Hand-over after Tuesday's visit. The customer builds garden machines for a large manufacturer's label, and that manufacturer reopens the price every year. They want an all-wheel-drive robot lawn mower for large, sloping gardens where two-wheel-drive machines get stuck. Volume is 100,000 a year. The aim is €650 ex works, with a few per cent off each following year.

What it has to do:
- Climb a 70% slope, cross a 40 mm step and mow at 0.8 m/s.
- Turn on the spot without tearing the turf.
- Cut at least 350 mm wide, at any height from 30 to 60 mm, set from the phone.
- Run 3.5 hours on a charge at the 90 W mean draw of their mowing cycle. Their electrical system is 21.6 V nominal.
- Find its way with no buried wire, also under trees, and see obstacles.
- Let the owner change blades with one hand tool.

Limits:
- The station's canopy and the garden gates allow 800 mm long, 600 mm wide and 320 mm high.
- One person lifts it into a car: 22 kg at most.
- It lives outdoors in sun up to 35 °C and gets hosed down: IPX6.
- EN 50636-2-107 applies. When the mower is lifted, the blades must stop within 2 seconds.

The charging station is already tooled. The mower backs in and meets two contacts 32 mm apart, centred on the machine and 162 mm above the ground. They supply 25.2 V at 7 A.

On our side, we press, mould, machine, weld, paint and assemble in house. Our suppliers cover castings and forgings of all kinds, extrusions, rubber, sintered parts, gears, springs, wire goods, glass, composites, motors and electronics.

# The design

**Pulling uphill, turning on grass**

I start from the slope. At the 22 kg limit, 70% asks for 216 N × 0.573 = 124 N of pull. I choose 170 mm wheels, whose axle stands well above a 40 mm step, so the pull becomes 10.5 N m in all. Uphill the nose goes light. I estimate that the rear pair then carries three quarters, or 3.9 N m each. My second load case is a knock coming off a kerb: one and a half times the limit weight on one wheel, 324 N.

A small motor with a planetary gear in each hub would save copper, but it brings gears, grease and noise to four places. I take direct drive: a bought stator and magnet ring, rated 4 N m with 6 N m peak at 112 rpm, which is 1 m/s. All four corners use the same motor. That makes 400,000 identical units a year, which is what the price talks need.

Steering is the next choice. Steered front wheels need two more drives and room to swing. Four plain tyres would have to scrub sideways: half the weight, 108 N × 0.7 × 0.433 m of wheelbase, is 33 N m. The four motors give 4 × 47 N × 0.18 m = 34 N m at rated torque, so nothing is left for a slope, and the turf tears. So the front wheels carry free rollers across their rims and the mower turns by speed difference. Each front wheel has two rows of eight rollers, staggered by 22.5° so that one row fills the other's gaps. The rollers are EPDM on nylon cores, on 4 mm stainless pins trapped between glass-filled nylon carriers. The rear wheels have ribbed rubber tyres for grip.

Four rigid wheels would leave one in the air on rough ground. Springing all four doubles the arms and lets the charging contacts change height. I spring only the front, on two short arms, and run one aluminium tube across the tail. The 9.1 N/mm spring is squeezed 5.5 mm at level, so it gives 50 N. Through the levers that is about 25 N at the wheel, besides the wheel's own weight. The arm swings from 3° down to 5° up, about 23 mm at the wheel.

Now the knock, at the worst place across each wheel:
- Wheel shaft, 15 mm stainless with a 9 mm bore and a flat: 324 N × 95 mm / 266 mm³ = 116 MPa, against about 240.
- Rear tube, where its 15 mm neck enters the clamp: 324 × 131 / 210 = 202 MPa, against 240. This is the tightest of the three. The shoulder beside it is drawn sharp: it needs a radius, and a fatigue sum with the notch, before release.
- Front arm, die-cast, on its hard stop: 324 × 166 / 430 = 125 MPa, against about 160.
- The 6002 bearings see about 350 N, far below their static rating.

Arms, clamps, drums and towers are die-cast in A380. Welded steel would need no die, but at this volume the die costs little per piece, and it gives the cable channels for nothing. Bush and drum bores, threads, seats and the drums' mouths are machined.

**Two discs that rise and yield**

One 350 mm disc would almost fill the 370 mm between the front suspension's mount and the rear axle's posts. That leaves hardly any room for the deck's walls and for air round the blades, so the wheelbase would have to grow. Two discs side by side need only 100 mm each way and cut 405 mm over the tips. The price is a strip about 4 mm wide between the tip circles, which only an offset pass removes.

Each disc has its own sealed 165 W motor at 3000 rpm. Six 2.7 g blades swing freely on each, and pull with about 22 N apiece. Fixed blades would hit a stone with the whole disc behind them. One shoulder screw with a 2.5 mm socket holds each blade.

Both motors hang from one ribbed nylon carrier, so one drive sets both heights. The carrier runs on 8 mm posts, with ball bushings on the left pair, because a push under one disc could jam plain bores. A self-locking screw lifts it against four springs, and the springs let the discs yield upward. At the top the springs press with 76 N and the hanging parts weigh about 18 N. That makes 94 N, against 250 N from the gearmotor. A rolling rubber diaphragm seals each motor where it passes the deck.

**A dry box, with the eyes outside**

Pressed sheet would need welded and sealed seams. A moulded PC-ABS tray gives posts, saddles, bearing seat and sealing edge in one shot, so the moulds pay for themselves. The side body and top shell are ASA, which stands the sun. The side guards are plain PP, which still needs a UV stabiliser. Twenty screws squeeze a 3 mm sponge cord by 30% under the side body, and a sponge strip closes the seam above. Boots close the arms, and lip seals the wheels.

Twenty-four 3 Ah cells would hold 259 Wh, only 2.9 hours at 90 W. Thirty, six in series and five in parallel, hold 324 Wh. They stand between the lift and the rear axle.

Satellite positioning alone fails under trees, so I add a LiDAR and a stereo camera. They give off up to 14.5 W. That heat calls for a die-cast, finned head on top of the shell, where the LiDAR also sees all round.

The bumper slides 4 mm against 12 to 16 N of spring and trips two Hall switches. Stop cap and safety key cut the pulses to discs and lift, and to two phases of each wheel, without the processors. The bridges then short the windings, which brakes the discs.

**Leads, building and service**

Wheel leads leave through the hollow shafts. The front ones run inside the arms, the rear ones inside the axle tube. The slots are 11 mm wide because the plugs measure 9.5 mm. The disc motors' cables hang in loops for the 45 mm of lift.

Everything builds up on the tray: disc motors, main board, lift, then the seal and side body. Axle, suspension and battery follow, then the wheels, whose leads are plugged while the body is open. The shell comes with its head and controls fitted. Towers, springs, discs, undercovers, guards and bumper go on last. Blades and discs come off from below. The battery is slower: towers, tail cover and shell must come off first.

**Check against the brief**

- Size: met, 692 × 533 × 280 mm over key, guards and LiDAR cage, within 800 × 600 × 320 mm.
- Mass: met as drawn, 19.35 kg, which leaves 2.65 kg for the four brakes named below.
- Slope: torque isn't shown. Each rear wheel needs about 3.5 N m at 19.35 kg, and 3.9 N m if the brakes bring it to 22 kg, against 4 N m rated, but the rear share is estimated and rolling resistance left out; both must be worked out. Grip must reach 0.7, all that I assumed for scrubbing; on wet grass it is to be tested. Above 25° the discs run only downhill.
- Speed: met, 1 m/s against 0.8 m/s.
- Step: open. The guards clear 47 mm when the mower stands level, but they and the nose cover only about 35 mm with both front arms fully up. A 40 mm edge comes closest when the front wheels have just rolled down it: at the guards' front end, 354 mm ahead of the rear axle, 47 − 12 − 40 × 354 / 433 = 2 mm are left. A knock that brings the arms onto their hard stops takes over 5 mm more, so they touch: the guards' front ends must be raised, or the arms' upward travel cut, before the test. The discs must be raised to 55 mm or more.
- Turning without torn turf: to be tested.
- Cutting width: met at 405 − 4 = 401 mm, against 350 mm. The middle strip stays open: the route needs offset passes.
- Cutting height: met, 25 to 70 mm against 30 to 60 mm. Setting it from the phone isn't shown: the app has still to be worked out.
- Running time: open until the brakes' draw is measured. Without it new cells last 324 / 90 = 3.6 hours, and 3.5 hours leave the four brakes together 324 / 3.5 − 90 = 2.6 W while held open. A few per cent of ageing uses up the margin, so it needs larger cells: 3.5 Ah each would hold 378 Wh.
- Blade change with one tool: met, a 2.5 mm hex key.
- Station contacts: met, 32 mm apart at 162 mm; six cells in series take 25.2 V, and 7 A is 1.4 A a cell.
- Finding its way and seeing obstacles: to be tested.
- IPX6 and 35 °C sun: to be tested. I expect the head's computer near 75 °C; its limit must be asked of its maker, and the cells' temperature worked out.
- Standard and blade stop: not met yet, as a lift by the tail or by one side leaves the blades turning. Once the rear axle has its own lift sensing, both are to be tested. I estimate 0.3 seconds for the stop.
- Price: not costed, nor is the yearly cut; both sums are due before release. The common hub motor, steering without actuators, the unsprung rear axle and the moulded tray serve it.

Three weak spots can hurt someone and must go. There is no friction brake: a holding current keeps the mower on a slope, and switched off it can roll. Each hub motor needs a spring-applied pin brake that holds 3.9 N m without current, which adds cost, mass and a small draw while it is held open; friction brakes of that torque would draw several watts each. Where the pin and its magnet sit, what the pin catches in the turning hub and how both are sealed has still to be worked out. The model below has neither these brakes nor the lift sensing that the rear axle needs; both hold up its release, and so do the limits of the frost lock. The well under the stop cap keeps some rain, so the mower must not run in frost, when ice can block the stop; a thermistor stands on the key board and reaches up into the hollow post under the cap, and by it the controller keeps wheels and discs off then, and afterwards until it is warm enough there for the ice to have melted. The body's warmth reaches the thermistor too, so the temperatures at which it locks and releases have to be found by trial. Both arms dropping to their stops signals a lift, but above about 25° uphill the light nose can do the same. If the controller waited there for the rear wheels' current to go, a nose lifted while they still push would leave the blades turning. So it stops the discs whenever both arms drop, and latches the stop until a key is pressed. Slopes above 25° are mown downhill and climbed with the discs switched off beforehand; only then does the mower drive on with both arms down and without the latch, as long as its rear wheels draw their climbing current. If that current goes while the arms are down, the stop latches too; otherwise the discs may start again once the climb is over and both arms are up. A lift by the tail, or by one side, which drops only one arm, still leaves the blades turning. The rear axle needs its own sensing for that, and how a clamped, unsprung axle can show that a wheel has lost its load has still to be worked out.

design.py (build123d, millimetres) builds the pieces and their assembly, and ends with product, the parts list, where each made piece names the folder of its shop programs. Its other words: bodies: what moves as one, the first standing still; joins: how the copies of a body hold; joints: a tree, each at 0 in the pose drawn; stops: copies that meet at the end of a range; couples: gears, screws, belts and cables; followers: pushed along until they touch; rolls: how it runs on the floor; springs: their two ends; cables: drawn only; order: each copy with the way it comes from, and how far; show: about six seconds of the product at work; along: threaded on before the wire is fixed; yearly: how many are made in a year; spec: the ratings, loads, sizes and flows of such a product; drives: what moves each axis. Part 1 of 4:

FILE: design.py
"""All-wheel-drive robot lawn mower with two cutting discs. X points forward from the disc line, Y to the left, Z up from the lawn."""
from bisect import bisect
from collections import defaultdict
from functools import cache
from math import acos, atan2, copysign, cos, degrees, hypot, radians, sin, sqrt, tan

from build123d import *


WALL = 3
CORNER, ROOT = 1.2, 0.8  # inside radii of the mouldings: between walls, and at the roots of ribs
SHUT_OFF = 3  # lean of the faces on which a mould's halves shut
PILOT = {4.2: 3.3, 3.5: 2.8, 2.9: 2.3, 2.2: 1.75}  # cored holes for thread-forming screws
CLEAR = {4.2: 4.6, 4: 4.5, 3.5: 3.9, 3: 3.4, 2.9: 3.3, 2.2: 2.5}

# Axles
FRONT_X, REAR_X, AXLE_Z = 212, -221, 85
FRONT_FACE, REAR_FACE = 220, 227  # outer faces of the wheels

# Skin. Half outlines in plan: at the seam, LEAN_HEIGHT above it, and at the side body's lower edge
RIM_HALF = [(319, 0, 120), (314, 44, 22), (250, 60, 300), (147, 77, 30), (74, 248, 36), (-152, 236, 18), (-254, 68, 22), (-327, 44, 14)]
LEAN_HALF = [(292, 0, 80), (289, 23, 8), (240, 38, 200), (112, 57, 45), (49, 213, 22), (-135, 203, 10), (-232, 52, 22), (-310, 26, 7)]
BASE_HALF = [(306, 0, 120), (302, 37, 20), (250, 49, 300), (148, 66, 30), (72, 246, 36), (-150, 233, 18), (-246, 62, 22), (-315, 42, 14)]
LEAN_HEIGHT, BASE_Z, CREASE_RADIUS = 60, 68, 8
LIP, REBATE, UPSTAND, SEAM_SEAL = 3.4, 1.8, 1.2, 2.5  # the seam's groove: the shell's lip is its inner wall, the side body's upstand its outer one; free height of its seal
# Heights along x: the seam, the ridge of the nose, the dome beside it
SEAM = [(-400, 214), (-327, 209), (-275, 205), (-245, 200), (-160, 175), (-107, 163), (-46, 149), (21, 135), (67, 129), (100, 135), (135, 145), (165, 147), (205, 139), (250, 128), (290, 117), (320, 111), (400, 105)]
SPINE = [(-340, 220), (-260, 235), (-200, 242), (-120, 244), (-40, 240), (30, 230), (105, 212), (180, 190), (250, 161), (290, 138), (340, 102)]
DOME = [(-340, 220), (-260, 235), (-200, 242), (-120, 244), (-40, 238), (30, 223), (105, 197), (180, 172), (250, 148), (290, 128), (340, 96)]
RIDGE_TOP, RIDGE_FOOT, FALL = 42, 96, 57  # half widths of the ridge; the dome's fall to the shoulders
FACET = Plane((-122, 222, 194), x_dir=(0, -5, 2), z_dir=(-1.3, 2, 5)).location  # the flat shoulder over each rear wheel
DIMPLES, DIMPLE_PITCH = 24, 7
LENS = [(-105, 155), (-111, 181), (-152, 183), (-178, 171), (-178, 155)]  # side lamp, as (x, z)
LENS_TIP = -107.2
LENS_GATE = -114, 232.3, 163  # foot of a post behind the lens, which keeps the scar of its sprue off the seal
LAMP, LAMP_BOARD, LAMP_SCREWS = (-141, 205, 180), (-15, 15, 8), [(-3, 0), (6, 0)]  # the board behind each lens: its seat, and its sizes with x pointing outward

# Side body
WELL = [(-92, 261), (-140, 86, 12), (-275, 57), (-275, 261)]  # rear wheel well
WELL_ROOF, WELL_RIBS = 7, (127, 192)  # below the seam; y of the ribs under it
CHIN_X, CHIN_Z = 284, 92  # step under the nose for the bumper's neck
RECESS = [(45, 74.5, 9), (45, 119, 7), (-98, 144.5, 7), (-96.3, 74.5, 3)]  # side panel, as (x, z)
GRIP, GRIP_Y = [(44.7, 101, 5), (44.7, 118.7, 6.7), (-89, 142.6, 7), (-89, 101, 5)], 208  # the hand pocket in it, and its back
GRIP_Z = GRIP[0][1]
GRIP_FLARE = 1.3  # the pad under the pocket's floor is so much wider at its foot
PANEL_Y, SIDE_ANGLE = 231, 3.35  # the panel's face at the disc line; the flank's angle in plan
FOOT_HALF = [(CHIN_X, 41, 8), (250, 49, 300), (148, 66, 30), (72, 246, 36), (-98.5, 236, 9), (-139.5, 85.5, 12), (-247, 62, 100), (-315, 42, 14)]
GROOVE, GROOVE_DEPTH, CORD = 3.7, 3.5, 3  # seal groove: its middle inside the foot
TONGUE_TOP = BASE_Z + GROOVE_DEPTH - 0.7 * CORD  # of the chassis, which squeezes the cord by 30%
BODY_SCREWS = [(270, 34), (175, 51), (122.5, 100), (101.5, 150), (80, 200), (-99, 197), (-110, 156), (-121, 115), (-255, 49), (-304.5, 16)]
BODY_GATES = [(119, 111), (-118.5, 126.5)]  # lugs on the seal's channel, whose scars hang clear of the chassis
FLANK_SCREWS = [(38, 211), (-61, 210)]  # through the deck into the floor of the hand pocket
ARCH_PILLARS = [(-124, 208, 175), (-187, 118, 190)]  # shell screws (x, y, seat); a driver passes ahead of the tyre and of the clamp
CONTACT, KEY = (-323.7, 16, 162), (-322.1, 0, 140)  # seats of the charging contacts and the safety key
CONTACT_NUT_X, KEY_NUT_X = -319.4, -317.3  # upright pads inside the tail

# Chassis
FLOOR_Z, DECK_Z = 61, 86  # undersides
DECK_HALF = [(140, 42, 20), (123, 80, 30), (63, 222, 24), (-84, 215, 14), (-118, 86, 20), (-113, 56, 10)]
DECK_RIB, DECK_RIB_TOP, DECK_RIB_Y = 2.2, 100, (29.5, 42)  # ribs on the deck carry the lift screw's thrust; they pass under the carrier's keel and the main board
LONG_RIB = [(-109, 92), (-78, 97), (-68, DECK_RIB_TOP), (110, DECK_RIB_TOP), (134, 92)]  # top edge as (x, z), lower under the battery
CROSS_RIB = [(-88, 92), (-66, DECK_RIB_TOP), (66, DECK_RIB_TOP), (88, 92)]  # top edge as (y, z), from one lift post to the other
DECK_PILLARS = [(267, 0, 128), (-284, 24, 206), (92, 122, 152), (50, 192, 146), (-70, 186, 176)]  # shell screws (x, y, seat)
GUARD_SCREWS, GUARD_SEAT = [(43, 234), (-13, 231), (-72, 227)], 53
CHASSIS_GATES = [(x + 3, y) for x, y in GUARD_SCREWS[::-2]]
NOSE_COVER_HALF = [(281, 38, 10), (250, 46, 200), (150, 62, 10)]
TAIL_COVER_HALF = [(-146, 80, 10), (-247, 59, 80), (-312, 40, 12)]
NOSE_COVER_SCREWS, TAIL_COVER_SCREWS = [(251, 31), (173, 35)], [(-166, 44), (-186, 56), (-193, 0), (-228, 37), (-297, 34)]
COVER_Z, VENT = 50, (-275, 0)  # the breather lies under the tail cover

# Side guards
GUARD = [(133, 243, 3), (100, 260, 60), (69, 267, 60), (-147, 255, 4), (-147, 233, 3), (-100, 233.5), (52, 243, 40), (88, 243, 40), (128, 230, 3)]
GUARD_SIDE = [(136.5, 37), (124, 82, 3), (91, 82, 3), (83, 65, 3), (-104, 65, 3), (-109, 82, 3), (-138, 82, 3), (-150.5, 37)]  # as (x, z)
GUARD_Z = 47

# Bumper
BUMPER_Z, BUMPER_BACK, BUMPER_FRONT, BUMPER_TRAVEL = 95, 334, 364, 4
BUMPER_PLATE = BUMPER_BACK - BUMPER_TRAVEL  # front of the carrier's plate
BUMPER_POST_Y, BUMPER_SENSOR_Y = 140, 178
NECK_SCREW, NECK_SEAT, NECK_HOLE, NECK_HALF, NECK_SPIGOT = (298, 18), CHIN_Z - 3.3, 10, 28, 10  # spigots round the screws take the shear of a hit on a corner

# Hub motor and wheels: z runs outward along the axle, from the wheel's outer face
DRUM_END, DRUM_FLANGE, DRUM_MOUTH, DRUM_R, DRUM_BORE = -13, -70, -76, 48.3, 45
FLANGE_R, COVER_FLANGE, COVER_SCREW_R, CAP_SCREW_R = 55, 4.5, 51, 36
STATOR_TOP, STATOR_LENGTH, STATOR_R, STATOR_SHOULDER = -31, 37, 40, -62
BEARING_Z, SEAL_Z, NOSE_END = (-26, -91), -99, -101  # lower faces
SHAFT_D, SHAFT_END, SHAFT_FLAT, SHAFT_BORE, SHAFT_PORT = 15, -130, 6.5, 9, -78
KEYS, KEY_ANGLE = 4, 11.25  # drive ribs on the drum
ROWS_Z, ROLLERS, ROLLER_R, ROLLER_LENGTH, PIN_LENGTH = (-22, -61), 8, 69.5, 38, 50
SPOKE_SCREW_R = 67.5
LUGS, TYRE_SEAT, TYRE_OUT, TYRE_IN = 11, 72, -4, -92
CLAMP_Y, CLAMP_LENGTH, CLAMP_SCREW = {"front": 99, "rear": 97}, 36, (12.5, 11)
AXLE_D, AXLE_BORE, AXLE_FLAT, CRADLE_Y, CRADLE_SCREW = 19.05, 11.11, 8.3, 46, 15
PLUG_WAY = 11  # slots in the axle and the arms; like the axle's bore they pass a wheel lead's plugs, which are 9.5 across

# Front suspension
PIVOT_Y, ARM_WIDTH, ARM_DEPTH, SWING = 14, 26, 16, (-3, 5)
BLOCK_Z, BLOCK_Y, BLOCK_FOOT = 75, 40, 4.5
BUMP_STOP, BUMP_THICK, LIFT_SENSOR_Y, SHELF_Z = (24, 7), 4, 46, 19.5  # rubber pad over each arm; the sensor under a shelf of the cover
HARD_STOP, LAND_Y = 7.5, 32  # at this angle the pad is squeezed, and the arm meets two lands of the cover
ARM_WINDOW = -11.2, 16  # foot and top of the body's window for an arm, from the axle
ARM_NECK, ARM_SLOT = 13, 7  # top of the arm where it runs into the clamp, and of the cable slot under it, from the axle
BLOCK_FEET, BLOCK_SCREWS = [(176, 22), (248, 22)], [(190, 32), (234, 32)]
STRUT_Y, STRUT_TILT, STRUT_LENGTH = 100, 18, 76
TOWER_X, TOWER_Z = 215, 156.5
TOWER_PLAN = [(58, -46, 1.5), (1, 45, 23), (-55, -34, 1.5)]
TOWER_BOLTS, ANGLE_Y, EAR_Y, SPACER_HOLE = [(199, 117), (225, 117)], 72, 52, 10.6  # as (x, z)
TOWER_FEET, ANGLE_TOP, ANGLE_THICK = [(FRONT_X + way * 27, 84) for way in (1, -1)], 130, 2.28  # on a steel angle; a driver reaches them from below, beside the arm
WINGLET_SCREW, FENDER_SCREW = (22, -12), (-25, -7)
CAP_CEILING = 19

# Cutting deck: heights of disc and motor are above the blades
CUT_HEIGHT, CUT_RANGE = 55, (25, 70)
DISC_Y, DISC_R, BLADES, BLADE_R, DISC_SCREW_R = 102.5, 86, 6, 76, 13.5
BLADE_LENGTH, BLADE_WIDTH, BLADE_THICK, BLADE_HOLE, BLADE_BEVEL = 36, 19, 0.61, 5.8, 20
DISC_SEAT, MOTOR_FACE, MOTOR_TOP, MOTOR_D, MOTOR_SCREW_R = 6.5, 20, 85, 58, 20
RING_SCREW_R, RING_SEAT = 45, 2  # collars hold the clamp ring so far off the deck
POST, POST_D, POST_FOOT, FRAME_Z = (62, 100), 8, 91, 182
BUSHING, BUSHING_GRIP = (15, 17), 5  # LM8SUU ball bushing, and the length of its press fit
MODULE, PINION_TEETH, WHEEL_TEETH, WHEEL_HUB, GEAR_Z, LEAD = 1, 20, 50, 8, 92, 2
PINION_X = -MODULE * (PINION_TEETH + WHEEL_TEETH) / 2
GEARMOTOR_Z, GEARMOTOR_OFFSET, GEARMOTOR_SCREW_R = 113, 7, 15.5
BRACKET_SCREWS, BRACKET_THICK = [(-44, 28), (-70, 0)], 1.9

# Battery and boards
BATTERY_X, BATTERY_Z, BOX_HEIGHT = -146, 98, 80
CELL_PITCH, CELL_ROWS, CELL_SERIES, CELL_LENGTH, BUS_THICK, PAD_THICK = 19.8, 5, 6, 65, 0.3, 3
BOX_FEET, BOX_SEAT, LID_SCREWS = [(61, 42), (0, 71)], 4.5, [(34, 68), (-34, 68)]
BOARD_THICK = 1.6
MAIN_BOARD, MAIN_BOARD_Z, MAIN_BOARD_SCREWS = (34, 146, 61), 104, [(40, 52), (130, 50)]
KEY_BOARD, KEY_BOARD_Z, KEY_BOARD_SCREWS = (-181, -82, 56), 222, [(-90, 31), (-174, 24)]
BMS_SIZE, BMS_PADS = (90, 108), {"out": (24, 4), "charge": (-30, 4), "data": (38, -12)}
THERMISTORS = [(-20, 21), (-20, -24)]
BMS_TAPS = [CELL_PITCH * (min(max(k, 0.5), CELL_SERIES - 0.5) - CELL_SERIES / 2) for k in range(CELL_SERIES + 1)]  # y of the buses, from plus to minus

# Controls on the crown
STOP_HALF = [(-116, 21, 4), (-163, 47, 4), (-183, 33, 4)]
STOP_FLOOR, STOP_FOOT, STOP_TOP, STOP_TRAVEL = 236, 240, 253, 2  # the cap's rim can dip twice as far as its middle
STOP_X, STOP_STEM, STOP_COLLAR, STOP_PLATE, STOP_INSET = -152, 4, 12, 2, 2.6  # stem, boot, spring and switch share one line
STOP_GATE = STOP_HALF[-1][0] + STOP_INSET + 0.7  # the plate's rear edge stands back from the cap, for the scar of its gate
STOP_POSTS = [(-126, 15), (-166, 33)]  # washers on them hold the cap at its corners, so that it hinges on the far ones
GATE_POST = STOP_X + 20, 0, STOP_FLOOR + 9  # hides the scar of the sprue under the cap
KEYS_AT = [(-97, 11), (-105, 47)]
RAIN = (-40, 5)

# Sensor head
HEAD_X, HEAD_Z, HEAD_TILT, FLANGE_THICK = 100, 211, 15, 3.5  # a point on top of its flange
HEAD_HALF = [(174, 20, 4), (189, 25, 5), (189, 46, 9), (150, 52, 100), (72, 55, 6), (63, 63, 6), (45, 63, 6), (39, 55, 5), (26, 50, 10)]
HEAD_SCREWS, HEAD_HOLE = [(180, 35), (54, 57)], 4.8
LEAD_WAY, HEAD_LEADS = (78, 213.5, 20), {"head": (3, 4), "antenna": (-4.5, 2)}  # the way through the shell (x, top, bore) and its leads (y, diameter)
CAMERA_LENGTH, CAMERA_Y, CAMERA_Z = 65, 36, 19
CAMERA_SCREWS, MODULE_SCREW_Y, MODULE_X = [(22, 20)], 21, 34
HEAT_WEB = 3  # joins each post of the camera module to the finned roof; its end is left bare, and the module lies on it with heat paste
LID_Z, LID_TILT, LID_SCREW_Z, HEAD_LID_SCREWS = 247, 6.3, 237, [(47, 28), (90, 37)]
HEAD_DECK = LID_SCREW_Z - 2.5  # underside of the deck that carries the LiDAR
LIDAR_X, LIDAR_Z, LIDAR_EAR, CAGE_Z, CAGE_R = 77, 230, 28, 253, 28.5

# Sockets (x, y) on top of the main board and under the key board
PLUGS = {"battery": (42, 0), "lift": (39, 22), "home": (39, 38), "pack": (39, -15.5), "panel": (39.5, -29.5), "key": (39, -42), "head": (141, 0),
         **{f"{hand} {name}": (x, side * y) for hand, side in (("left", 1), ("right", -1))
            for name, x, y in (("bumper", 141, 20), ("arm", 141, 33), ("disc", 59, 52.5), ("rear", 86, 52.5), ("front", 112, 52.5))}}
KEY_PLUGS = {"panel": (-88, -45), "rain": (-87, 0), "left lamp": (-141, 50), "right lamp": (-141, -50)}


# ---- Sketch and feature helpers. An outline is a list of corners (x, y) or (x, y, radius).
def both(half):
    """An outline from its left half, which runs from front to rear."""
    return [*half, *((x, -y, *r) for x, y, *r in reversed(half) if y)]


def pairs(places):
    return [(x, side * y, *rest) for x, y, *rest in places for side in ((1, -1) if y else (1,))]


def polar(radius, count, first=0):
    return [(radius * cos(radians(a)), radius * sin(radians(a))) for a in turns(count, first)]


def turns(count, first=0):
    return [first + 360 * k / count for k in range(count)]


def rect(x0, x1, y0, y1, radius=0):
    return [(x1, y0, radius), (x1, y1, radius), (x0, y1, radius), (x0, y0, radius)]


def edges_of(corners, by=0.0, z=0.0):
    """Lines and corner arcs of an outline that is grown by `by`."""
    p = [Vector(c[0], c[1], z) for c in corners]
    hand = copysign(1, sum(a.cross(b).Z for a, b in zip(p, p[1:] + p[:1])))
    bends = []
    for k, corner in enumerate(corners):
        come, go = (p[k] - p[k - 1]).normalized(), (p[(k + 1) % len(p)] - p[k]).normalized()
        turn = atan2(come.cross(go).Z, come.dot(go))
        out = Vector(come.Y + go.Y, -come.X - go.X).normalized() * hand
        tip = p[k] + out * (by / cos(turn / 2))
        radius = max(corner[2] + by * copysign(1, turn * hand), 0.3) if len(corner) > 2 and corner[2] else 0
        run = radius * abs(tan(turn / 2))
        bends.append((tip - come * run, tip - out * copysign(radius / cos(turn / 2) - radius, turn * hand), tip + go * run, radius))
    edges = []
    for (start, middle, end, radius), following in zip(bends, bends[1:] + bends[:1]):
        edges += [Edge.make_three_point_arc(start, middle, end)] if radius else []
        edges.append(Edge.make_line(end, following[0]))
    return edges


def taper(lower, z0, upper, z1, by=0.0):
    """A straight loft from one outline to another."""
    return Solid.make_loft([Wire(edges_of(lower, by, z0)), Wire(edges_of(upper, by, z1))], ruled=True)


def prism(corners, z0, z1, draft=0.0, by=0.0):
    """An outline extruded from z0 to z1; it narrows by the draft angle on the way."""
    start = Wire(edges_of(corners, by, z0))
    if not draft:
        return Solid.extrude(Face(start), (0, 0, z1 - z0))
    return Solid.make_loft([start, Wire(edges_of(corners, by - abs(z1 - z0) * tan(radians(draft)), z1))], ruled=True)


def block(x0, x1, y0, y1, z0, z1, draft=0.0, radius=0):
    return prism(rect(x0, x1, y0, y1, radius), z0, z1, draft)


def peg(x, y, z0, z1, d, draft=0.0):
    """A round boss or hole, d across at z0, that narrows by the draft angle toward z1."""
    at, height = Plane((x, y, z0), x_dir=(1, 0, 0), z_dir=(0, 0, copysign(1, z1 - z0))), abs(z1 - z0)
    return Solid.make_cone(d / 2, d / 2 - height * tan(radians(draft)), height, at) if draft else Solid.make_cylinder(d / 2, height, at)


def pilot(x, y, z0, z1, screw):
    """A deep cored hole for a thread-forming screw that enters at z0."""
    return peg(x, y, z0, z1, PILOT[screw] + 0.1, 0.5)


def gate_pocket(x, y, z):
    """Room in a seat for the scar of a gate on the piece that stands on it."""
    return peg(x, y, z, z - 0.7, 3.6, 10)


def rib(a, b, z0, z1, thick, draft=0.5):
    """A straight rib from a to b, with its root at z0."""
    run = Vector(*b[:2]) - Vector(*a[:2])
    return Pos(*a[:2]) * Rot(Z=degrees(atan2(run.Y, run.X))) * block(0, run.length, -thick / 2, thick / 2, z0, z1, draft)


def lathe(profile, by=0.0):
    """An outline of (radius, z) revolved about Z."""
    return Solid.revolve(Plane.XZ * Face(Wire(edges_of(profile, by))), 360, Axis.Z)


def around(shape, count, first=0):
    return [Rot(Z=a) * shape for a in turns(count, first)]


def sides(*shapes):
    """Features of the left side, and their twins on the right."""
    return [twin for shape in shapes for twin in (shape, shape.mirror(Plane.XZ))]


def along_y(shape):
    """Turns a feature that is sketched as (x, z) and extruded along y into place."""
    return (Rot(X=90) * shape).mirror(Plane.XZ)


def along_x(shape):
    """Turns a feature that is sketched as (y, z) and extruded along x into place."""
    return Plane.YZ.location * shape


def one(shape):
    """The largest solid of a result."""
    return max(ShapeList(shape).solids() if isinstance(shape, list) else shape.solids(), key=lambda s: s.volume)


def inside_corners(shape, where=lambda middle: True):
    """The edges at which two faces meet in a sharp inside corner, chosen by their middles."""
    normals = defaultdict(list)
    for face in shape.faces():
        for edge in face.edges():
            normals[edge].append(face.normal_at(edge @ 0.5))
    return ShapeList(edge for edge, n in normals.items() if n[0].cross(n[-1]).dot(edge % 0.5) < -0.5 and where(edge @ 0.5))


def spindle(half_length, radius):
    """An arc revolved about its chord, which lies on Z."""
    tips = (0, 0, -half_length), (0, 0, half_length)
    return Solid.revolve(Face(Wire([Edge.make_three_point_arc(tips[0], (radius, 0, 0), tips[1]), Edge.make_line(*tips[::-1])])), 360, Axis.Z)


def cut(*features):
    add(list(features), mode=Mode.SUBTRACT)


def curve(table, x):
    """A smooth curve through the (x, value) rows of a table."""
    k = min(max(bisect([row[0] for row in table], x) - 1, 0), len(table) - 2)
    rate = lambda i: (table[min(i + 1, len(table) - 1)][1] - table[max(i - 1, 0)][1]) / (table[min(i + 1, len(table) - 1)][0] - table[max(i - 1, 0)][0])
    (x0, a), (x1, b) = table[k], table[k + 1]
    t, h = (x - x0) / (x1 - x0), x1 - x0
    return (1 + 2 * t) * (1 - t) ** 2 * a + t * (1 - t) ** 2 * h * rate(k) + t * t * (3 - 2 * t) * b + t * t * (t - 1) * h * rate(k + 1)


# ---- The skin
RIM, LEAN, BASE, FOOT, DECK = map(both, (RIM_HALF, LEAN_HALF, BASE_HALF, FOOT_HALF, DECK_HALF))
HEAD = Pos(HEAD_X, 0, HEAD_Z) * Rot(Y=HEAD_TILT)
LID = Pos(LIDAR_X, 0, LID_Z) * Rot(Y=LID_TILT)
TOWER = Pos(TOWER_X, STRUT_Y, TOWER_Z) * Rot(Y=STRUT_TILT)


def above(place, z=0.0):
    return place * block(-400, 400, -400, 400, z, z + 200)


def head_top(x):
    return HEAD_Z - (x - HEAD_X) * tan(radians(HEAD_TILT))


def crown(x, y):
    """Height of the shell's top: a dome, and the ridge of the nose that grows out of it."""
    t = min(max((RIDGE_FOOT - abs(y)) / (RIDGE_FOOT - RIDGE_TOP), 0), 1)
    dome = curve(DOME, x)
    return dome + (curve(SPINE, x) - dome) * t * t * (3 - 2 * t) - FALL * ((hypot(y, 40) - 40) / 190) ** 1.45


@cache
def under_crown(drop=0.0):
    if drop:
        return Pos(Z=-drop) * under_crown()
    top = Face.make_surface_from_array_of_points([[(x, y, crown(x, y)) for y in range(-264, 265, 12)] for x in range(-340, 341, 20)], tol=0.15, min_deg=3, max_deg=3)
    return Solid.extrude(top, (0, 0, -260))


@cache
def under_seam(drop=0.0):
    """All that lies below the seam between shell and side body."""
    line = [Vector(x, -330, curve(SEAM, x) - drop) for x in range(-400, 401, 10)]
    corners = [line[-1], Vector(400, -330, 0), Vector(-400, -330, 0), line[0]]
    return Solid.extrude(Face(Wire([Edge.make_spline(line), *(Edge.make_line(a, b) for a, b in zip(corners, corners[1:]))])), (0, 660, 0))


def band(other, height, first, last, by=0.0):
    """A body whose flank runs straight from the rim, on the seam, to another outline at height(seam); from first to last of that way."""
    ways = [[(a @ (k / 8), b @ (k / 8), curve(SEAM, (c @ (k / 8)).X)) for k in range(9)] for a, b, c in zip(edges_of(RIM, by), edges_of(other, by), edges_of(RIM))]

    def ring(t, level=None):
        point = lambda a, b, z: a + (b - a) * t + Vector(0, 0, z + (height(z) - z) * t if level is None else level)
        return Wire([Edge.make_spline([point(*way) for way in edge], parameters=list(range(9))) for edge in ways])

    return Solid.make_loft([ring(first, 30), ring(first), ring(last), ring(last, 300)], ruled=True)


@cache
def shell_form(wall=0.0):
    """The top shell as a solid, or what lies `wall` under its skin."""
    body = one(band(LEAN, lambda z: z + LEAN_HEIGHT, -0.15, 1.1, -1.15 * wall) & under_crown(1.05 * wall))
    top = max(body.faces(), key=lambda face: face.area * (face.center().Z > 150))
    body = body.fillet(CREASE_RADIUS - wall, top.edges())
    head_seat = prism(both(HEAD_HALF), 170, 250, -0.5, wall - 0.1) & above(HEAD, -FLANGE_THICK - wall)
    stop_well = prism(both(STOP_HALF), STOP_FLOOR - wall, 255, -2, 0.6 + wall)
    return one(body.cut(*sides(above(FACET, -wall))).cut(head_seat, stop_well))


@cache
def flank_form(wall=0.0):
    """What lies `wall` inside the side body's leaning flank."""
    return band(BASE, lambda z: BASE_Z, 1.12, -0.1, -wall)


@cache
def side_form(wall=0.0):
    """The side body as a solid, or what lies `wall` under its skin."""
    well = one(prism(WELL, BASE_Z - 10, 225, 2, wall + 0.35) & under_seam(WELL_ROOF - 1.05 * wall))
    well = well.fillet(CORNER + wall, well.faces().sort_by(Axis.Z)[-1].edges().filter_by(lambda edge: edge.center().Y < 250 and edge.center().X > -270))
    chin = block(CHIN_X - wall - 0.3, 340, -70, 70, BASE_Z - 10, CHIN_Z + wall, 1.5)
    return one(flank_form(wall).cut(*sides(well), chin))


# ---- Body
def lamp_place(side):
    """The lamp board, with its parts facing down."""
    return Pos(LAMP[0], side * LAMP[1], LAMP[2]) * Rot(Z=90 * side) * Rot(X=180)


def insert_seat(x):
    """Height of the brass insert under a screw of the sensor head."""
    return round(head_top(x) - FLANGE_THICK - 1.2, 1)


def lens_zone(gap=0.0):
    return along_y(prism(LENS, 185, 260, by=gap))


def keypad_outline(by=0.0):
    (mid_x, _), (end_x, end_y) = KEYS_AT
    half = [(mid_x + 13, 22, 10), (mid_x + 4, 31, 8), (end_x + 15, end_y - 6, 11), (end_x + 7, end_y + 15, 12), (end_x - 15, end_y + 10, 12), (end_x - 13, end_y - 11, 9), (mid_x - 11, 27, 8)]
    return prism(both(half), 225, 255, by=by)


@cache
def make_top_shell():
    screws, inserts = pairs(DECK_PILLARS + ARCH_PILLARS), [(x, y, insert_seat(x)) for x, y in pairs(HEAD_SCREWS)]
    posts = [peg(x, y, z, 250, 8.6, -0.5) for x, y, z in screws] + [peg(x, y, z - 10, 240, 9.5, -1) for x, y, z in inserts]
    posts += [peg(x, y, KEY_BOARD_Z + BOARD_THICK, 250, 6.2, -1) for x, y in pairs(KEY_BOARD_SCREWS)]
    holes = [pilot(x, y, z, pillar_roof(x, y), 4.2) for x, y, z in screws] + [pilot(x, y, KEY_BOARD_Z, KEY_BOARD_Z + 11.5, 2.9) for x, y in pairs(KEY_BOARD_SCREWS)]
    lamp_screws = pairs((LAMP[0], LAMP[1] + out) for out, _ in LAMP_SCREWS)
    posts += [peg(x, y, LAMP[2], 250, 6.2, -1) for x, y in lamp_screws] + [peg(x, y, STOP_FLOOR - 5.6, STOP_FLOOR, 6.4, -2) for x, y in pairs(STOP_POSTS)]
    holes += [pilot(x, y, LAMP[2], LAMP[2] + 8.5, 2.9) for x, y in lamp_screws]
    holes += [peg(x, y, z - 6, 240, 5) + peg(x, y, z - 8, z - 6, 4.3) for x, y, z in inserts]
    holes += [peg(x, y, 230, 250, d) for x, y, d in pairs([*((x, y, 7) for x, y in KEYS_AT), (*RAIN, 3)])]
    recesses = [one(keypad_outline(0.2) - under_crown(0.8)), block(RAIN[0] - 7, RAIN[0] + 7, -12, 12, rain_seat(), 250, -20, 3), *sides(lens_zone(0.15) - block(-146.5, -117, 180, 217, 150, 190))]  # the notch spares the posts behind it
    dimple, (way_x, way_top, way_d) = Pos(Z=1.6) * along_x(spindle(7, 2.2)), LEAD_WAY
    with BuildPart() as shell:
        add(one(shell_form() - (under_seam() - (flank_form(WALL + 0.3) - under_seam(LIP)))))
        cut(one((shell_form(WALL) & prism(RIM, 95, 255, 0.6, -5.4)).cut(*posts)))
        add([peg(way_x, 0, way_top, way_top - 3, way_d + 5, -2), peg(way_x, 0, way_top - 2, way_top - 8, way_d + 4.6, 2)])  # collar for the head's leads
        add([HEAD * peg(x, y, -FLANGE_THICK - 2, -FLANGE_THICK - 4.6, 14, 35) for x, y in pairs(CAMERA_SCREWS)])  # room for the heads of the camera's screws
        cut(*(HEAD * peg(x, y, 0.5 - FLANGE_THICK, -FLANGE_THICK - 2.2, 9, 20) for x, y in pairs(CAMERA_SCREWS)))
        cut(*holes, peg(way_x, 0, way_top - 8, 225, way_d, -0.5))
        cut(*recesses)
        add([peg(STOP_X, 0, STOP_FLOOR - 1, STOP_FOOT, STOP_COLLAR, 1), *(peg(x, y, STOP_FOOT + STOP_PLATE, STOP_FLOOR - 1, 6.2, -1) for x, y in pairs(STOP_POSTS)),
             *sides(peg(STOP_X, 13, STOP_FLOOR - 1, STOP_FOOT - STOP_TRAVEL, 4, 3))])  # the stop's plate lands on these
        add(peg(*GATE_POST[:2], STOP_FLOOR - 1, GATE_POST[2], 8.6, 1.5))
        cut(peg(*GATE_POST[:2], STOP_FLOOR - WALL, GATE_POST[2] - WALL, 3.4, 2))
        cut(peg(STOP_X, 0, STOP_FOOT, STOP_FLOOR - WALL, STOP_STEM + 3, -1.5), *(pilot(x, y, STOP_FOOT + STOP_PLATE, STOP_FLOOR - 3.4, 2.9) for x, y in pairs(STOP_POSTS)))
        cut(*sides(*(FACET * Pos(16 + k * DIMPLE_PITCH, -13 - row * 8.5 - k * DIMPLE_PITCH * 0.43) * Rot(Z=40) * dimple for k in range(DIMPLES) for row in range(2))))
    return shell.part


def pillar_roof(x, y):
    """Where the cored hole of a shell boss ends, under the skin."""
    shoulder = FACET.position.Z + 0.26 * (x - FACET.position.X) - 0.4 * (abs(y) - FACET.position.Y)
    return round(min(crown(x, y), shoulder) - 4.5)


def rain_seat():
    return round(crown(*RAIN) - 1.1, 1)


def flank_place(x, z):
    """On the left flank of the shell, and square to it."""
    hit, normal = shell_form().find_intersection_points(Axis((x, 300, z), (0, -1, 0)))[0]
    return Plane(hit, z_dir=normal).location


@cache
def make_left_lens():
    with BuildPart() as lens:
        add(one(one(lens_zone() - under_seam() - block(LENS_TIP, 0, 180, 270, 150, 190)) & shell_form()))
        cut(one(shell_form(WALL) & lens_zone(3)))
        add(peg(*LENS_GATE, 174, 2.6, -1) - above(flank_place(LENS_GATE[0], 170), -WALL / 2))
        cut(*(flank_place(LENS_TIP - 9 - 6 * k - 2.5 * row, 170.5 + 4 * row + 0.6 * (k - 2)) * peg(0, 0, 0.3, -0.35, 4.2, 68) for row in range(3) for k in range(6 - row)))  # dots that spread the light
    return lens.part


@cache
def make_right_lens():
    return mirror(make_left_lens(), Plane.XZ)


def pillar(x, y, seat, foot):
    """A hollow column for a shell screw, and its bore, which is open from below."""
    return peg(x, y, seat, foot, 14.6, -0.75), [peg(x, y, seat - WALL, foot - 12, 9.4, -0.75), peg(x, y, seat, seat - WALL, CLEAR[4.2])]


def backing_plan(outline):
    return rect(outline[2][0] - 3.4, outline[0][0] + 3.4, GRIP_Y - 3.4, 270, 4)


def flank(y):
    """The plane along the left flank that crosses the disc line at y; its z points outward."""
    return Pos(0, y, 0) * Rot(Z=SIDE_ANGLE) * Rot(X=-90)


def arm_window(by, y0, y1, draft):
    return along_y(prism(rect(FRONT_X - 15, FRONT_X + 15, *(AXLE_Z + z for z in ARM_WINDOW), 3), y0, y1, draft, by))


def grip_pocket(by=0.0):
    recess, pocket = (along_y(prism(outline, 262, GRIP_Y - by, 0.7, 0.35 + by)) for outline in (RECESS, GRIP))
    return one(pocket.fillet(CORNER, pocket.faces().sort_by(Axis.Y)[0].edges()).fuse(recess & above(flank(PANEL_Y - by))))


def flank_holes():
    """For the arm, the rear axle and the tower's spacers."""
    return [arm_window(0, 44, 72, -0.5), along_y(peg(REAR_X, AXLE_Z, 55, 80, 22.5)), *(along_y(peg(x, z, 50, 80, SPACER_HOLE)) for x, z in TOWER_BOLTS)]


def tail_holes():
    return [along_x(peg(y, z, x - 2, x + 8, d)) for x, y, z, d in pairs([(*CONTACT, 5.3), (*KEY, 12.3)])]


def gusset(x, y):
    """Ties a screw boss to the nearest wall."""
    _, foot, centre = Wire(edges_of(FOOT)).distance_to_with_closest_points((x, y, 0))
    return rib((x, y), tuple(centre + (foot - centre).normalized() * 17), BASE_Z + GROOVE_DEPTH + 1, BASE_Z + 16, 2.4)


@cache
def make_side_body():
    roof, core = BASE_Z + GROOVE_DEPTH, side_form(WALL / 2)
    (front, _, _), (_, low, _), (rear, high, _), _ = RECESS
    lintel = along_y(prism([(front + 4.5, 60), (front + 4.5, low + 2.3, 11), (rear - 4.5, high + 3.9, 12), (rear - 4.5, 60)], 190, 280))
    panels = [prism(backing_plan(plan), roof, top, draft, by) & above(flank(PANEL_Y) * Rot(X=lean), inset) for plan, top, draft, by, lean, inset in ((RECESS, 150, 1, 0.45, -0.6, -3.6), (GRIP, GRIP_Z - 1, SHUT_OFF, GRIP_FLARE, 0.6, -2.4))]
    backing = prism(backing_plan(GRIP), GRIP_Z - WALL, 150, 1).fuse(*panels)
    columns = [pillar(x, y, seat, seat - 20) for x, y, seat in pairs(ARCH_PILLARS)]
    with BuildPart() as body:
        add(one(side_form() & (under_seam() - block(-410, 410, -340, 340, -5, BASE_Z))))
        hollow = one(side_form(WALL) - block(-410, 410, -340, 340, -5, roof + WALL))
        cut(hollow.fillet(CORNER, hollow.faces().sort_by(Axis.Z)[0].edges()))
        cut(prism(FOOT, BASE_Z, roof + WALL, -1, -2 * GROOVE))  # leaves the channel for the seal
        cut(one(flank_form(UPSTAND) - under_seam(REBATE)))  # seat for the seam's seal
        add([one(block(-330, face, y - half, y + half, z - 2 * half, z + half) & core) for face, y, z, half in pairs([(CONTACT_NUT_X, *CONTACT[1:], 5.5), (KEY_NUT_X, *KEY[1:], 9)])])
        add([*sides(one(one(backing & lintel) & core), one(arm_window(2.7, 45, 69, 0.5) - core)), *(one(column - under_seam(WELL_ROOF - 1.5)) for column, _ in columns),
             *(peg(x, y, BASE_Z, BASE_Z + 16, 8.6, 1) for x, y in pairs(BODY_SCREWS)), *(peg(x, y, CHIN_Z + 1, CHIN_Z + 16, 8.8, 1) for x, y in pairs([NECK_SCREW])),
             *(along_x(peg(y, z, x, x + 2.2, pad, -5)) for x, y, z, pad in pairs([(*CONTACT, 11), (*KEY, 17)]))])
        ribs = [one(along_y(prism([(x, curve(SEAM, x) - WELL_ROOF + up) for up, xs in ((1, range(-240, -100, 10)), (-2.2, range(-110, -250, -10))) for x in xs], y - 1.2, y + 1.2)) & flank_form(1.5)) for y in WELL_RIBS]
        add(sides(*(one(web & prism(WELL, BASE_Z, 225, 2, 1.5)) for web in ribs)))
        add(sides(*(one(gusset(x, y) & core) for x, y in BODY_SCREWS), *(peg(x, y, DECK_Z + WALL, GRIP_Z - WALL + 1, 8.6, -1) for x, y in FLANK_SCREWS)))
        add([peg(x, y, BASE_Z, roof + 1, 6, 1) for x, y in pairs(BODY_GATES)])
        add(sides(block(CHIN_X - 1, CHIN_X + 18, NECK_HALF, NECK_HALF + 2.8, CHIN_Z + 1, CHIN_Z - 15, 0.6), peg(*NECK_SCREW, CHIN_Z + 1, CHIN_Z - 2.8, NECK_SPIGOT, 1)))  # cheek and spigot for the bumper's neck
        cut(*sides(grip_pocket(), *flank_holes()), *tail_holes(), *(hole for _, bore in columns for hole in bore),
            prism(FOOT, BASE_Z, roof, by=1.8 - GROOVE) - prism(FOOT, BASE_Z, roof, by=-1.8 - GROOVE), peg(NECK_SCREW[0], 0, CHIN_Z - 1, CHIN_Z + 5, NECK_HOLE),
            *(pilot(x, y, BASE_Z, BASE_Z + 14, 4.2) for x, y in pairs(BODY_SCREWS)), *(pilot(x, y, CHIN_Z - 2.8, CHIN_Z + 14, 4.2) for x, y in pairs([NECK_SCREW])),
            *(pilot(x, y, DECK_Z + WALL, GRIP_Z - 1.5, 4.2) for x, y in pairs(FLANK_SCREWS)))
    return body.part


@cache
def make_perimeter_seal():  # sponge, which shuts with a tenth of the force of solid rubber
    top = BASE_Z + GROOVE_DEPTH
    with BuildPart() as seal:
        add(prism(FOOT, top - CORD, top, by=CORD / 2 - GROOVE) - prism(FOOT, top - CORD, top, by=-CORD / 2 - GROOVE))
    return seal.part


@cache
def make_seam_seal():  # stuck in the rebate, and squeezed by 28% by the shell's rim
    with BuildPart() as seal:
        add(one(one(one(flank_form(UPSTAND + 0.15) & under_seam(REBATE - SEAM_SEAL)) - under_seam(REBATE)) - flank_form(WALL - 0.05)))
    return seal.part


def grommet(hole, squeeze, length, leads):
    """A rubber plug that is larger than its hole, with a bore for each lead (y, diameter)."""
    r = (hole + squeeze) / 2
    with BuildPart() as plug:
        add(lathe([(0, 0), (r - 0.3, 0), (r, 0.6), (r, length), (0, length)]))
        cut(*(peg(0, y, 0, length, d) for y, d in leads))
    return plug.part


MOTOR_CABLE, CUTTER_CABLE, BUMPER_LEAD = 5, 6.5, (2, 2.5)  # diameters, with phases of 0.5 and 1.5 mm2; y and diameter in the neck


@cache
def make_port_grommet():
    return grommet(PORT_D, 0.5, 7, [(0, MOTOR_CABLE)])


@cache
def make_axle_grommet():
    return grommet(AXLE_BORE, 0.8, 8, [(0, MOTOR_CABLE)])


@cache
def make_spacer_grommet():
    return grommet(SPACER_HOLE, 0.6, 13, [(0, 7.9)])


@cache
def make_neck_grommet():
    return grommet(NECK_HOLE, 0.8, 5, [(side * BUMPER_LEAD[0], BUMPER_LEAD[1]) for side in (1, -1)])


@cache
def make_head_grommet():
    return grommet(LEAD_WAY[2], 1.6, 7, HEAD_LEADS.values())


@cache
def make_arm_grommet():  # fills the cable slot under the lip of the boot
    with BuildPart() as plug:
        half = PLUG_WAY / 2
        add(prism([(half + 0.3, -ARM_DEPTH / 2), (half - 0.2, ARM_SLOT + 0.3), (0.2 - half, ARM_SLOT + 0.3), (-half - 0.3, -ARM_DEPTH / 2)], 0, 3))
        cut(peg(0, 0, 0, 3, MOTOR_CABLE))
    return plug.part


def deck_form(wall=0.0):
    """The room for the discs, with the spine between them; grown by `wall`."""
    room = prism(DECK, FLOOR_Z - 8 * (not wall), DECK_Z + wall, 3, wall - 0.4 * bool(wall))
    spine = along_x(prism([(-13, 80), (13, 80), (39, 92), (-39, 92)], -105 + wall, 132 - wall, by=-wall))
    return one(room - (spine & block(-105 + wall, 132 - wall, -60, 60, 95, 75, 20)))

def deck_ribs(top, *places):
    """Ribs with this top edge, which stand on the deck and in its spine with rounded roots."""
    (first, _), (last, _), root = top[0], top[-1], DECK_Z - 4
    web = one(rib((first, 0), (last, 0), root, DECK_RIB_TOP + 1, DECK_RIB) & along_y(prism([(first, root), *top, (last, root)], -DECK_RIB, DECK_RIB)))
    with BuildPart() as ribs:
        add([deck_form(WALL), *(place * web for place in places)])
        fillet(inside_corners(ribs.part, lambda p: any((place * web).distance_to(p) < 0.01 for place in places)), ROOT)
        add(Part([place * block(first - 1, last + 1, -DECK_RIB, DECK_RIB, root, DECK_RIB_TOP + 1) for place in places]), mode=Mode.INTERSECT)
        cut(deck_form(WALL / 2))
    return ribs.solids()


@cache
def make_chassis():
    floor, deck, edge = FLOOR_Z + WALL, DECK_Z + WALL, TONGUE_TOP
    posts = [(x, y, BATTERY_Z, floor if x < -100 else deck, 4.2) for x, y in pairs((BATTERY_X + x, y) for x, y in BOX_FEET)]
    posts += [(x, y, BLOCK_Z, floor, 4.2) for x, y in pairs(BLOCK_FEET)]
    posts += [(REAR_X + way * CRADLE_SCREW, y, AXLE_Z + AXLE_FLAT - 0.2, floor, 4.2) for way in (1, -1) for y in (CRADLE_Y, -CRADLE_Y)]
    posts += [(x, y, MAIN_BOARD_Z, deck, 2.9) for x, y in pairs(MAIN_BOARD_SCREWS)]
    posts += [(x, y, GEARMOTOR_Z - BRACKET_THICK, deck if y else 83, 3.5) for x, y in pairs(BRACKET_SCREWS)]
    columns = [pillar(x, y, seat, (deck if abs(x) < FRONT_X else floor) - 1) for x, y, seat in pairs(DECK_PILLARS)]
    cradle = block(REAR_X - CRADLE_SCREW, REAR_X + CRADLE_SCREW, CRADLE_Y - 1.6, CRADLE_Y + 1.6, floor - 1, AXLE_Z + 3, 0.5)
    saddle = along_y(prism(rect(REAR_X - AXLE_D / 2, REAR_X + AXLE_D / 2, AXLE_Z - AXLE_D / 2, 120, AXLE_D / 2 - 0.01), 0, CRADLE_Y + 5))
    ends = Vector(*FOOT_HALF[2][:2]), Vector(*FOOT_HALF[3][:2])
    comb = [Plane(ends[0], x_dir=ends[1] - ends[0]).location * block(46 + 12 * k, 54 + 12 * k, 2.8, 5.8, FLOOR_Z + 1, GUARD_SEAT, 3) for k in range(8)]  # combs the grass
    with BuildPart() as tray:
        add(prism(FOOT, edge, FLOOR_Z, 1, 1.3 - GROOVE))
        cut(prism(FOOT, edge, floor, 1, -1.3 - GROOVE))
        add(deck_form(WALL) - block(-400, 400, -300, 300, 0, FLOOR_Z + 1))
        cut(deck_form())
        fillet(tray.faces().sort_by(Axis.Z)[-1].outer_wire().edges(), WALL)
        fillet(inside_corners(tray.part, lambda p: p.Z < floor + 1 or not -110 < p.X < 135 or abs(p.Y) > 40), CORNER)
        add(sides(block(BATTERY_X - 45, BATTERY_X - 42, 14, 50, floor - 1, BATTERY_Z, 0.5)))
        fillet(inside_corners(tray.part, lambda p: p.X < BATTERY_X), ROOT)
        add([*(peg(x, y, FLOOR_Z + 1, GUARD_SEAT, 9, 1) for x, y in pairs(GUARD_SCREWS)), *(peg(x, y, DECK_Z + 1, DECK_Z - 6, 6.2, 2) for x, y in ring_screws())])
        add([*(peg(x, y, tip, root - 1, 2.1 * screw, -0.75) for x, y, tip, root, screw in posts), *(column for column, _ in columns), peg(0, 0, 82, GEAR_Z, 25, 1),
             *(peg(x, y, deck - 1, POST_FOOT, 12.6, 2) for x, y in post_places()), peg(PINION_X, 0, 82, GEAR_Z - 0.6, 11, 1)])  # the last keeps the pinion on its shaft
        fillet(inside_corners(tray.part).filter_by(lambda edge: edge.is_closed), ROOT)
        add([peg(x, y, floor - 1, floor + 10.7, 8.8, 1) for x, y in pairs(NOSE_COVER_SCREWS + TAIL_COVER_SCREWS)])
        fillet(inside_corners(tray.part).filter_by(lambda edge: edge.is_closed), ROOT)
        add(sides(*deck_ribs(LONG_RIB, *(Pos(Y=y) for y in DECK_RIB_Y))))
        add(deck_ribs(CROSS_RIB, *(Pos(X=way * POST[0]) * Rot(Z=90) for way in (1, -1))))
        add(sides(*comb))
        add([*sides(cradle - saddle), *(peg(x, y, floor - 1, BASE_Z, 8.8, 1) for x, y in pairs(BODY_SCREWS)), *(peg(x, y, floor - 1, floor + 3, 8, 1) for x, y in pairs(GUARD_SCREWS)),
             *(peg(x, y, deck - 1, deck + RING_SEAT, 5.8, 2) for x, y in ring_screws())])
        cut(*(pilot(x, y, tip, root - 1, screw) for x, y, tip, root, screw in posts), *(hole for _, bore in columns for hole in bore),
            *(peg(x, y, FLOOR_Z, BASE_Z, CLEAR[4.2]) for x, y in pairs(BODY_SCREWS)), *(pilot(x, y, GUARD_SEAT, floor + 0.5, 4.2) for x, y in pairs(GUARD_SCREWS)),
            *(pilot(x, y, FLOOR_Z, floor + 8.3, 4.2) for x, y in pairs(NOSE_COVER_SCREWS + TAIL_COVER_SCREWS)), *(peg(x, y, deck + RING_SEAT, DECK_Z - 4.2, PILOT[2.9]) for x, y in ring_screws()),
            peg(PINION_X, 0, 83, GEAR_Z, 6.4, -1), peg(*VENT, FLOOR_Z, floor, 5), *(hole for x, y in pairs(FLANK_SCREWS) for hole in (peg(x, y, DECK_Z, deck, CLEAR[4.2]), peg(x, y, DECK_Z, DECK_Z - 3, 8.5, -3))),
            *(hole for x, y in post_places() for hole in (peg(x, y, deck, POST_FOOT, POST_D + 0.1), peg(x, y, DECK_Z, deck, CLEAR[4]))),
            *sides(peg(0, DISC_Y, DECK_Z, deck, 72)), peg(0, 0, GEAR_Z - 6, GEAR_Z, 18.92), peg(0, 0, 83, GEAR_Z, 16))  # seat of a 626 bearing
    return tray.part


def post_places():
    return pairs([POST, (-POST[0], POST[1])])


def ring_screws():
    return pairs((x, DISC_Y + y) for x, y in polar(RING_SCREW_R, 6, 30))


def undercover(half, screws):
    """A dished skid plate with sunk screws."""
    with BuildPart() as cover:
        add(prism(both(half), FLOOR_Z, COVER_Z, 10))
        fillet(cover.edges().group_by(Axis.Z)[0], 4)
        inside = prism(both(half), FLOOR_Z, COVER_Z + 2.5, 10, -2.3)
        cut(inside.fillet(1.5, inside.edges().group_by(Axis.Z)[0]))
        add([peg(x, y, FLOOR_Z, COVER_Z + 1, 13, -1) for x, y in pairs(screws)])
        fillet(inside_corners(cover.part).filter_by(lambda edge: edge.is_closed), CORNER)
        cut(*(hole for x, y in pairs(screws) for hole in (peg(x, y, FLOOR_Z - 3, COVER_Z, 8.8, -1), peg(x, y, FLOOR_Z, FLOOR_Z - 3, CLEAR[4.2]))))
    return cover.part


@cache
def make_nose_cover():
    with BuildPart() as cover:
        add(undercover(NOSE_COVER_HALF, NOSE_COVER_SCREWS))
        cut(*(peg(x, y, COVER_Z - 1, COVER_Z + 3, 4) for x, y in pairs([(217, 41), (184, 44)])))  # drains
        cut(peg(*DECK_PILLARS[0][:2], COVER_Z - 1, COVER_Z + 3, 10))
    return cover.part


@cache
def make_tail_cover():
    with BuildPart() as cover:
        add(undercover(TAIL_COVER_HALF, TAIL_COVER_SCREWS))
        cut(*sides(block(-232, -174, 7, 30, COVER_Z, COVER_Z + 0.8, 30, 2), block(-240, -237, 4, 48, COVER_Z, COVER_Z + 0.8, 30)))
        cut(*(block(-288, -243, y - 7, y + 7, COVER_Z, COVER_Z + 0.8, 30, 2) for y in (-22, 0, 22)))  # flutes
        vents = [block(-305.6, -303.2, y, y + 4.2, COVER_Z - 1, COVER_Z + 3, 0, 0.6) for y in (0.8 + 5.8 * k for k in range(5))]
        cut(*sides(*vents, rib((-233, 51), (-210, 56), COVER_Z - 1, COVER_Z + 3, 2.4, 0), rib((-246, 45), (-249, 50), COVER_Z - 1, COVER_Z + 3, 2.4, 0)))
        cut(*(peg(x, y, COVER_Z - 1, COVER_Z + 3, 4) for x, y in pairs([(-166, 0), (-253, 0), (-253, 29), (-223, 17.5)])))  # drains
    return cover.part


def guard_form(wall=0.0):
    bar = prism(GUARD, GUARD_Z - bool(wall), 85, 3, -wall)
    ears = along_y(prism(GUARD_SIDE, 200, 280, by=-wall))
    beside_body = prism(FOOT, 65 - wall, 90, -8, 4 + wall)
    return one(one(bar & ears) - beside_body)


def guard_tab():
    (front, front_y), _, (rear, rear_y) = GUARD_SCREWS
    return [(front + 9, front_y - 7, 4), (front + 9, front_y + 10.5), (rear - 9, rear_y + 9), (rear - 9, rear_y - 7, 4)]


def guard_ledge(width):
    """Under the tab, along the guard's inner wall."""
    (x0, y0, *_), (x1, y1, *_), (front, *_), _, (rear, *_), _ = *GUARD[5:7], *guard_tab()
    wall = lambda x: y0 + (y1 - y0) * (x - x0) / (x1 - x0)
    return [(front, wall(front) - width), (front, wall(front) + 1), (rear, wall(rear) + 1), (rear, wall(rear) - width)]


@cache
def make_left_guard():
    with BuildPart() as guard:
        add([guard_form(), prism(guard_tab(), GUARD_SEAT - WALL, GUARD_SEAT), prism([(133, 221, 3), (131, 235), (96, 243), (94, 240)], GUARD_Z, GUARD_Z + WALL)])  # with its tab and toe
        add(taper(guard_ledge(0.2), GUARD_Z, guard_ledge(2), GUARD_SEAT - WALL))
        cut(guard_form(2.5))
        add((Part([block(x - 1.1, x + 1.1, 225, 275, 84, GUARD_Z + 1, 0.6) for x in range(-120, 90, 26)]) & guard_form(1.2)).solids())
        cut(*(peg(x, y, GUARD_Z, GUARD_SEAT, CLEAR[4.2]) for x, y in GUARD_SCREWS), *(gate_pocket(x, y, GUARD_SEAT) for x, y in CHASSIS_GATES))
    return guard.part


@cache
def make_right_guard():
    return mirror(make_left_guard(), Plane.XZ)


# ---- Bumper
def bumper_form(wall=0.0):
    back, front = rect(-211, 211, BUMPER_Z - 25, BUMPER_Z + 25, 6), rect(-196, 196, BUMPER_Z - 14.5, BUMPER_Z + 14.5, 5.5)
    bar = taper(back, BUMPER_BACK, front, BUMPER_FRONT - wall, -wall)
    return along_x(bar.fillet(max(3.5 - wall, 1), bar.edges().group_by(Axis.Z)[-1]))


@cache
def make_bumper_face():
    inner = BUMPER_FRONT - 2.5
    with BuildPart() as face:
        add(bumper_form() - bumper_form(2.5))
        cut(prism(both([(348, 116, 8), (330, 134)]), 60, 130))
        for side in (1, -1):
            add(along_x(peg(side * BUMPER_POST_Y, BUMPER_Z, BUMPER_PLATE - WALL, inner + 1, 7.8, -0.5)))
            add(along_x(peg(side * BUMPER_SENSOR_Y, BUMPER_Z, 342, inner + 1, 9.4, -1)))
            cut(along_x(pilot(side * BUMPER_POST_Y, BUMPER_Z, BUMPER_PLATE - WALL, inner, 4.2)))
            cut(along_x(peg(side * BUMPER_SENSOR_Y, BUMPER_Z, 342, 345, 6)), along_x(peg(side * BUMPER_SENSOR_Y, BUMPER_Z, 345, inner, 4.6, 1)))
        add(along_x(block(-112, 112, BUMPER_Z - 0.8, BUMPER_Z + 0.8, inner + 1, inner - 8, 0.5)))
    return face.part


WING = [(329, 150), (329, 213.9), (327, 213.9), (310, 224, 2), (308, 220), (308, 165)]


@cache
def make_bumper_carrier():
    back = BUMPER_PLATE - WALL
    with BuildPart() as carrier:
        add(along_x(block(-214, 214, BUMPER_Z - 27, BUMPER_Z + 27, back, BUMPER_PLATE, 0, 8)))
        add([along_x(block(-160, 160, z - 1.2, z + 1.2, back + 1, 321, 1)) for z in (76, 114)])
        add([along_x(block(y - 1, y + 1, 76, 114, back + 1, 321.5, 1)) for y in (-112, -84, -56, 56, 84, 112)])
        for way in (1, -1):  # the ribbed ledges that fill the notches of the face
            add(along_x(block(-114, 114, BUMPER_Z + way * 18 - 1.2, BUMPER_Z + way * 18 + 1.2, BUMPER_PLATE - 1, 343.5, 1)))
            add([along_x(block(y - 1, y + 1, *sorted((BUMPER_Z + way * 18, BUMPER_Z + way * 23)), BUMPER_PLATE - 1, 337, 1)) for y in range(-108, 109, 18)])
        add([along_x(block(-130, 130, z - 1.3, z + 1.3, BUMPER_PLATE - 1, 354, 1)) for z in (BUMPER_Z - 9, BUMPER_Z + 9)])  # carry a push on a corner to the neck
        fillet(inside_corners(carrier.part, lambda p: back - 0.1 < p.X < BUMPER_PLATE + 0.1), ROOT)
        cut(block(339, 345, -1.2, 1.2, BUMPER_Z + 15, BUMPER_Z + 21))  # marks the middle
        fin = both([(back + 1, 2.4), (back, 2.4), (back, 1.3, ROOT), (305, 1.03)])  # as (x, z)
        add(sides(*(one(Pos(Z=z) * along_y(prism(fin, 140, 230)) & prism(WING, 70, 120)) for z in (84, 91.5, 99, 106.5))))
        add(along_x(block(-NECK_HALF, NECK_HALF, 76, CHIN_Z + 0.35, back + 1, CHIN_X + 0.7, 0.6, 2)))  # neck; its end bears on the chin
        cut(along_x(block(-24.7, 24.7, 70, CHIN_Z - 3.2, CHIN_X + 0.7, back, 0.5)), block(CHIN_X, back - 9, -30, 30, CHIN_Z, CHIN_Z + 1))
        for side, bore in ((1, 8.3), (-1, 9.1)):  # the left guide locates the face, the right one takes up the scatter of their spacing
            add(along_x(peg(side * BUMPER_POST_Y, BUMPER_Z, BUMPER_PLATE - 1, BUMPER_PLATE + 14, 12.4, 0.5)))
            cut(along_x(peg(side * BUMPER_POST_Y, BUMPER_Z, back, BUMPER_PLATE + 14, bore, -0.5)), along_x(peg(side * (BUMPER_SENSOR_Y - 32), BUMPER_Z + 13, back - 1, BUMPER_PLATE, 5)))
        cut(*(peg(x, y, 80, CHIN_Z + 1, NECK_SPIGOT + 0.1) for x, y in pairs([NECK_SCREW])), peg(NECK_SCREW[0], 0, 80, CHIN_Z + 1, NECK_HOLE))
    return carrier.part


def coil(outer, wire, length):
    """A compression spring at its fitted length."""
    with BuildPart() as spring:
        Cylinder(outer / 2, length, align=STANDING)
        Cylinder(outer / 2 - wire, length, align=STANDING, mode=Mode.SUBTRACT)
    return spring.part


STANDING = Align.CENTER, Align.CENTER, Align.MIN
# Outer diameter, wire, fitted length, free length, active coils
SPRINGS = {"bumper": (15, 1, BUMPER_FRONT - 2.5 - BUMPER_PLATE, 45, 7), "strut": (20, 2.5, STRUT_LENGTH, 81.5, 7),
           "lift": (23, 1.4, FRAME_Z - CUT_HEIGHT - MOTOR_TOP - WALL, 75, 9), "stop": (20, 1.2, STOP_TOP - 2.5 - STOP_PLATE - STOP_FLOOR, 19, 3)}


@cache
def make_bumper_spring():
    return coil(*SPRINGS["bumper"][:3])


@cache
def make_strut_spring():
    return coil(*SPRINGS["strut"][:3])


@cache
def make_lift_spring():
    return coil(*SPRINGS["lift"][:3])


@cache
def make_stop_spring():
    return coil(*SPRINGS["stop"][:3])


# ---- Hub motors. With raw=True a die casting is given as it leaves the die.
def drum_keys(z0, z1, play=0.0, first=KEY_ANGLE):
    return around(block(DRUM_R - 2, DRUM_R + 1.5 + play, -2.2 - play, 2.2 + play, z0, z1, 0.5), KEYS, first)


BEARING_SEAT = 15.99  # radius; 32 N7 for a 6002 bearing


@cache
def make_hub_drum(raw=False):
    stock, floor, seat = 0.5 * raw, DRUM_END - WALL, BEARING_Z[0]
    bore = [(DRUM_BORE - 0.4, DRUM_MOUTH - stock)] if raw else [(DRUM_BORE - 1.22, STATOR_TOP), (DRUM_BORE, STATOR_TOP), (DRUM_BORE, DRUM_MOUTH + 0.5), (DRUM_BORE + 0.5, DRUM_MOUTH)]
    nest = [(15.2, seat + 8.5), (15.6, seat)] if raw else [(BEARING_SEAT, seat + 9), (BEARING_SEAT, seat + 0.4), (16.4, seat)]
    with BuildPart() as drum:
        add(lathe([(0, DRUM_END), (DRUM_R - 0.6, DRUM_END, 1), (DRUM_R, DRUM_FLANGE), (FLANGE_R + 0.6 * stock, DRUM_FLANGE), (FLANGE_R + stock, DRUM_MOUTH - stock), *bore[::-1], (DRUM_BORE - 1.5, floor, 1.5),
                   (19.7, floor, 1), (19.2, seat), *nest[::-1], (13, seat + 9 - stock), (12.8, floor + 0.5), (0, floor + 0.5)]))
        add(drum_keys(DRUM_FLANGE - 1, DRUM_END - 1))
        add([peg(x, y, floor + 1, floor - 10, 7, 2) for x, y in polar(CAP_SCREW_R, 6)])
        add(around(rib((18.5, 0), (43.9, 0), floor + 1, floor - 5, 2.6, 3), 6, 30))
        if not raw:
            cut(*(peg(x, y, DRUM_END, DRUM_END - 8.5, 3) for x, y in polar(CAP_SCREW_R, 6)), *(peg(x, y, DRUM_END, DRUM_END - 10.3, 2.5) for x, y in polar(CAP_SCREW_R, 6)))
            cut(*(peg(x, y, DRUM_MOUTH, DRUM_FLANGE, 3) for x, y in polar(COVER_SCREW_R, 6, 30)))
    return drum.part


ORING_Z, ORING_GROOVE = DRUM_MOUTH + 3.3, 2.65
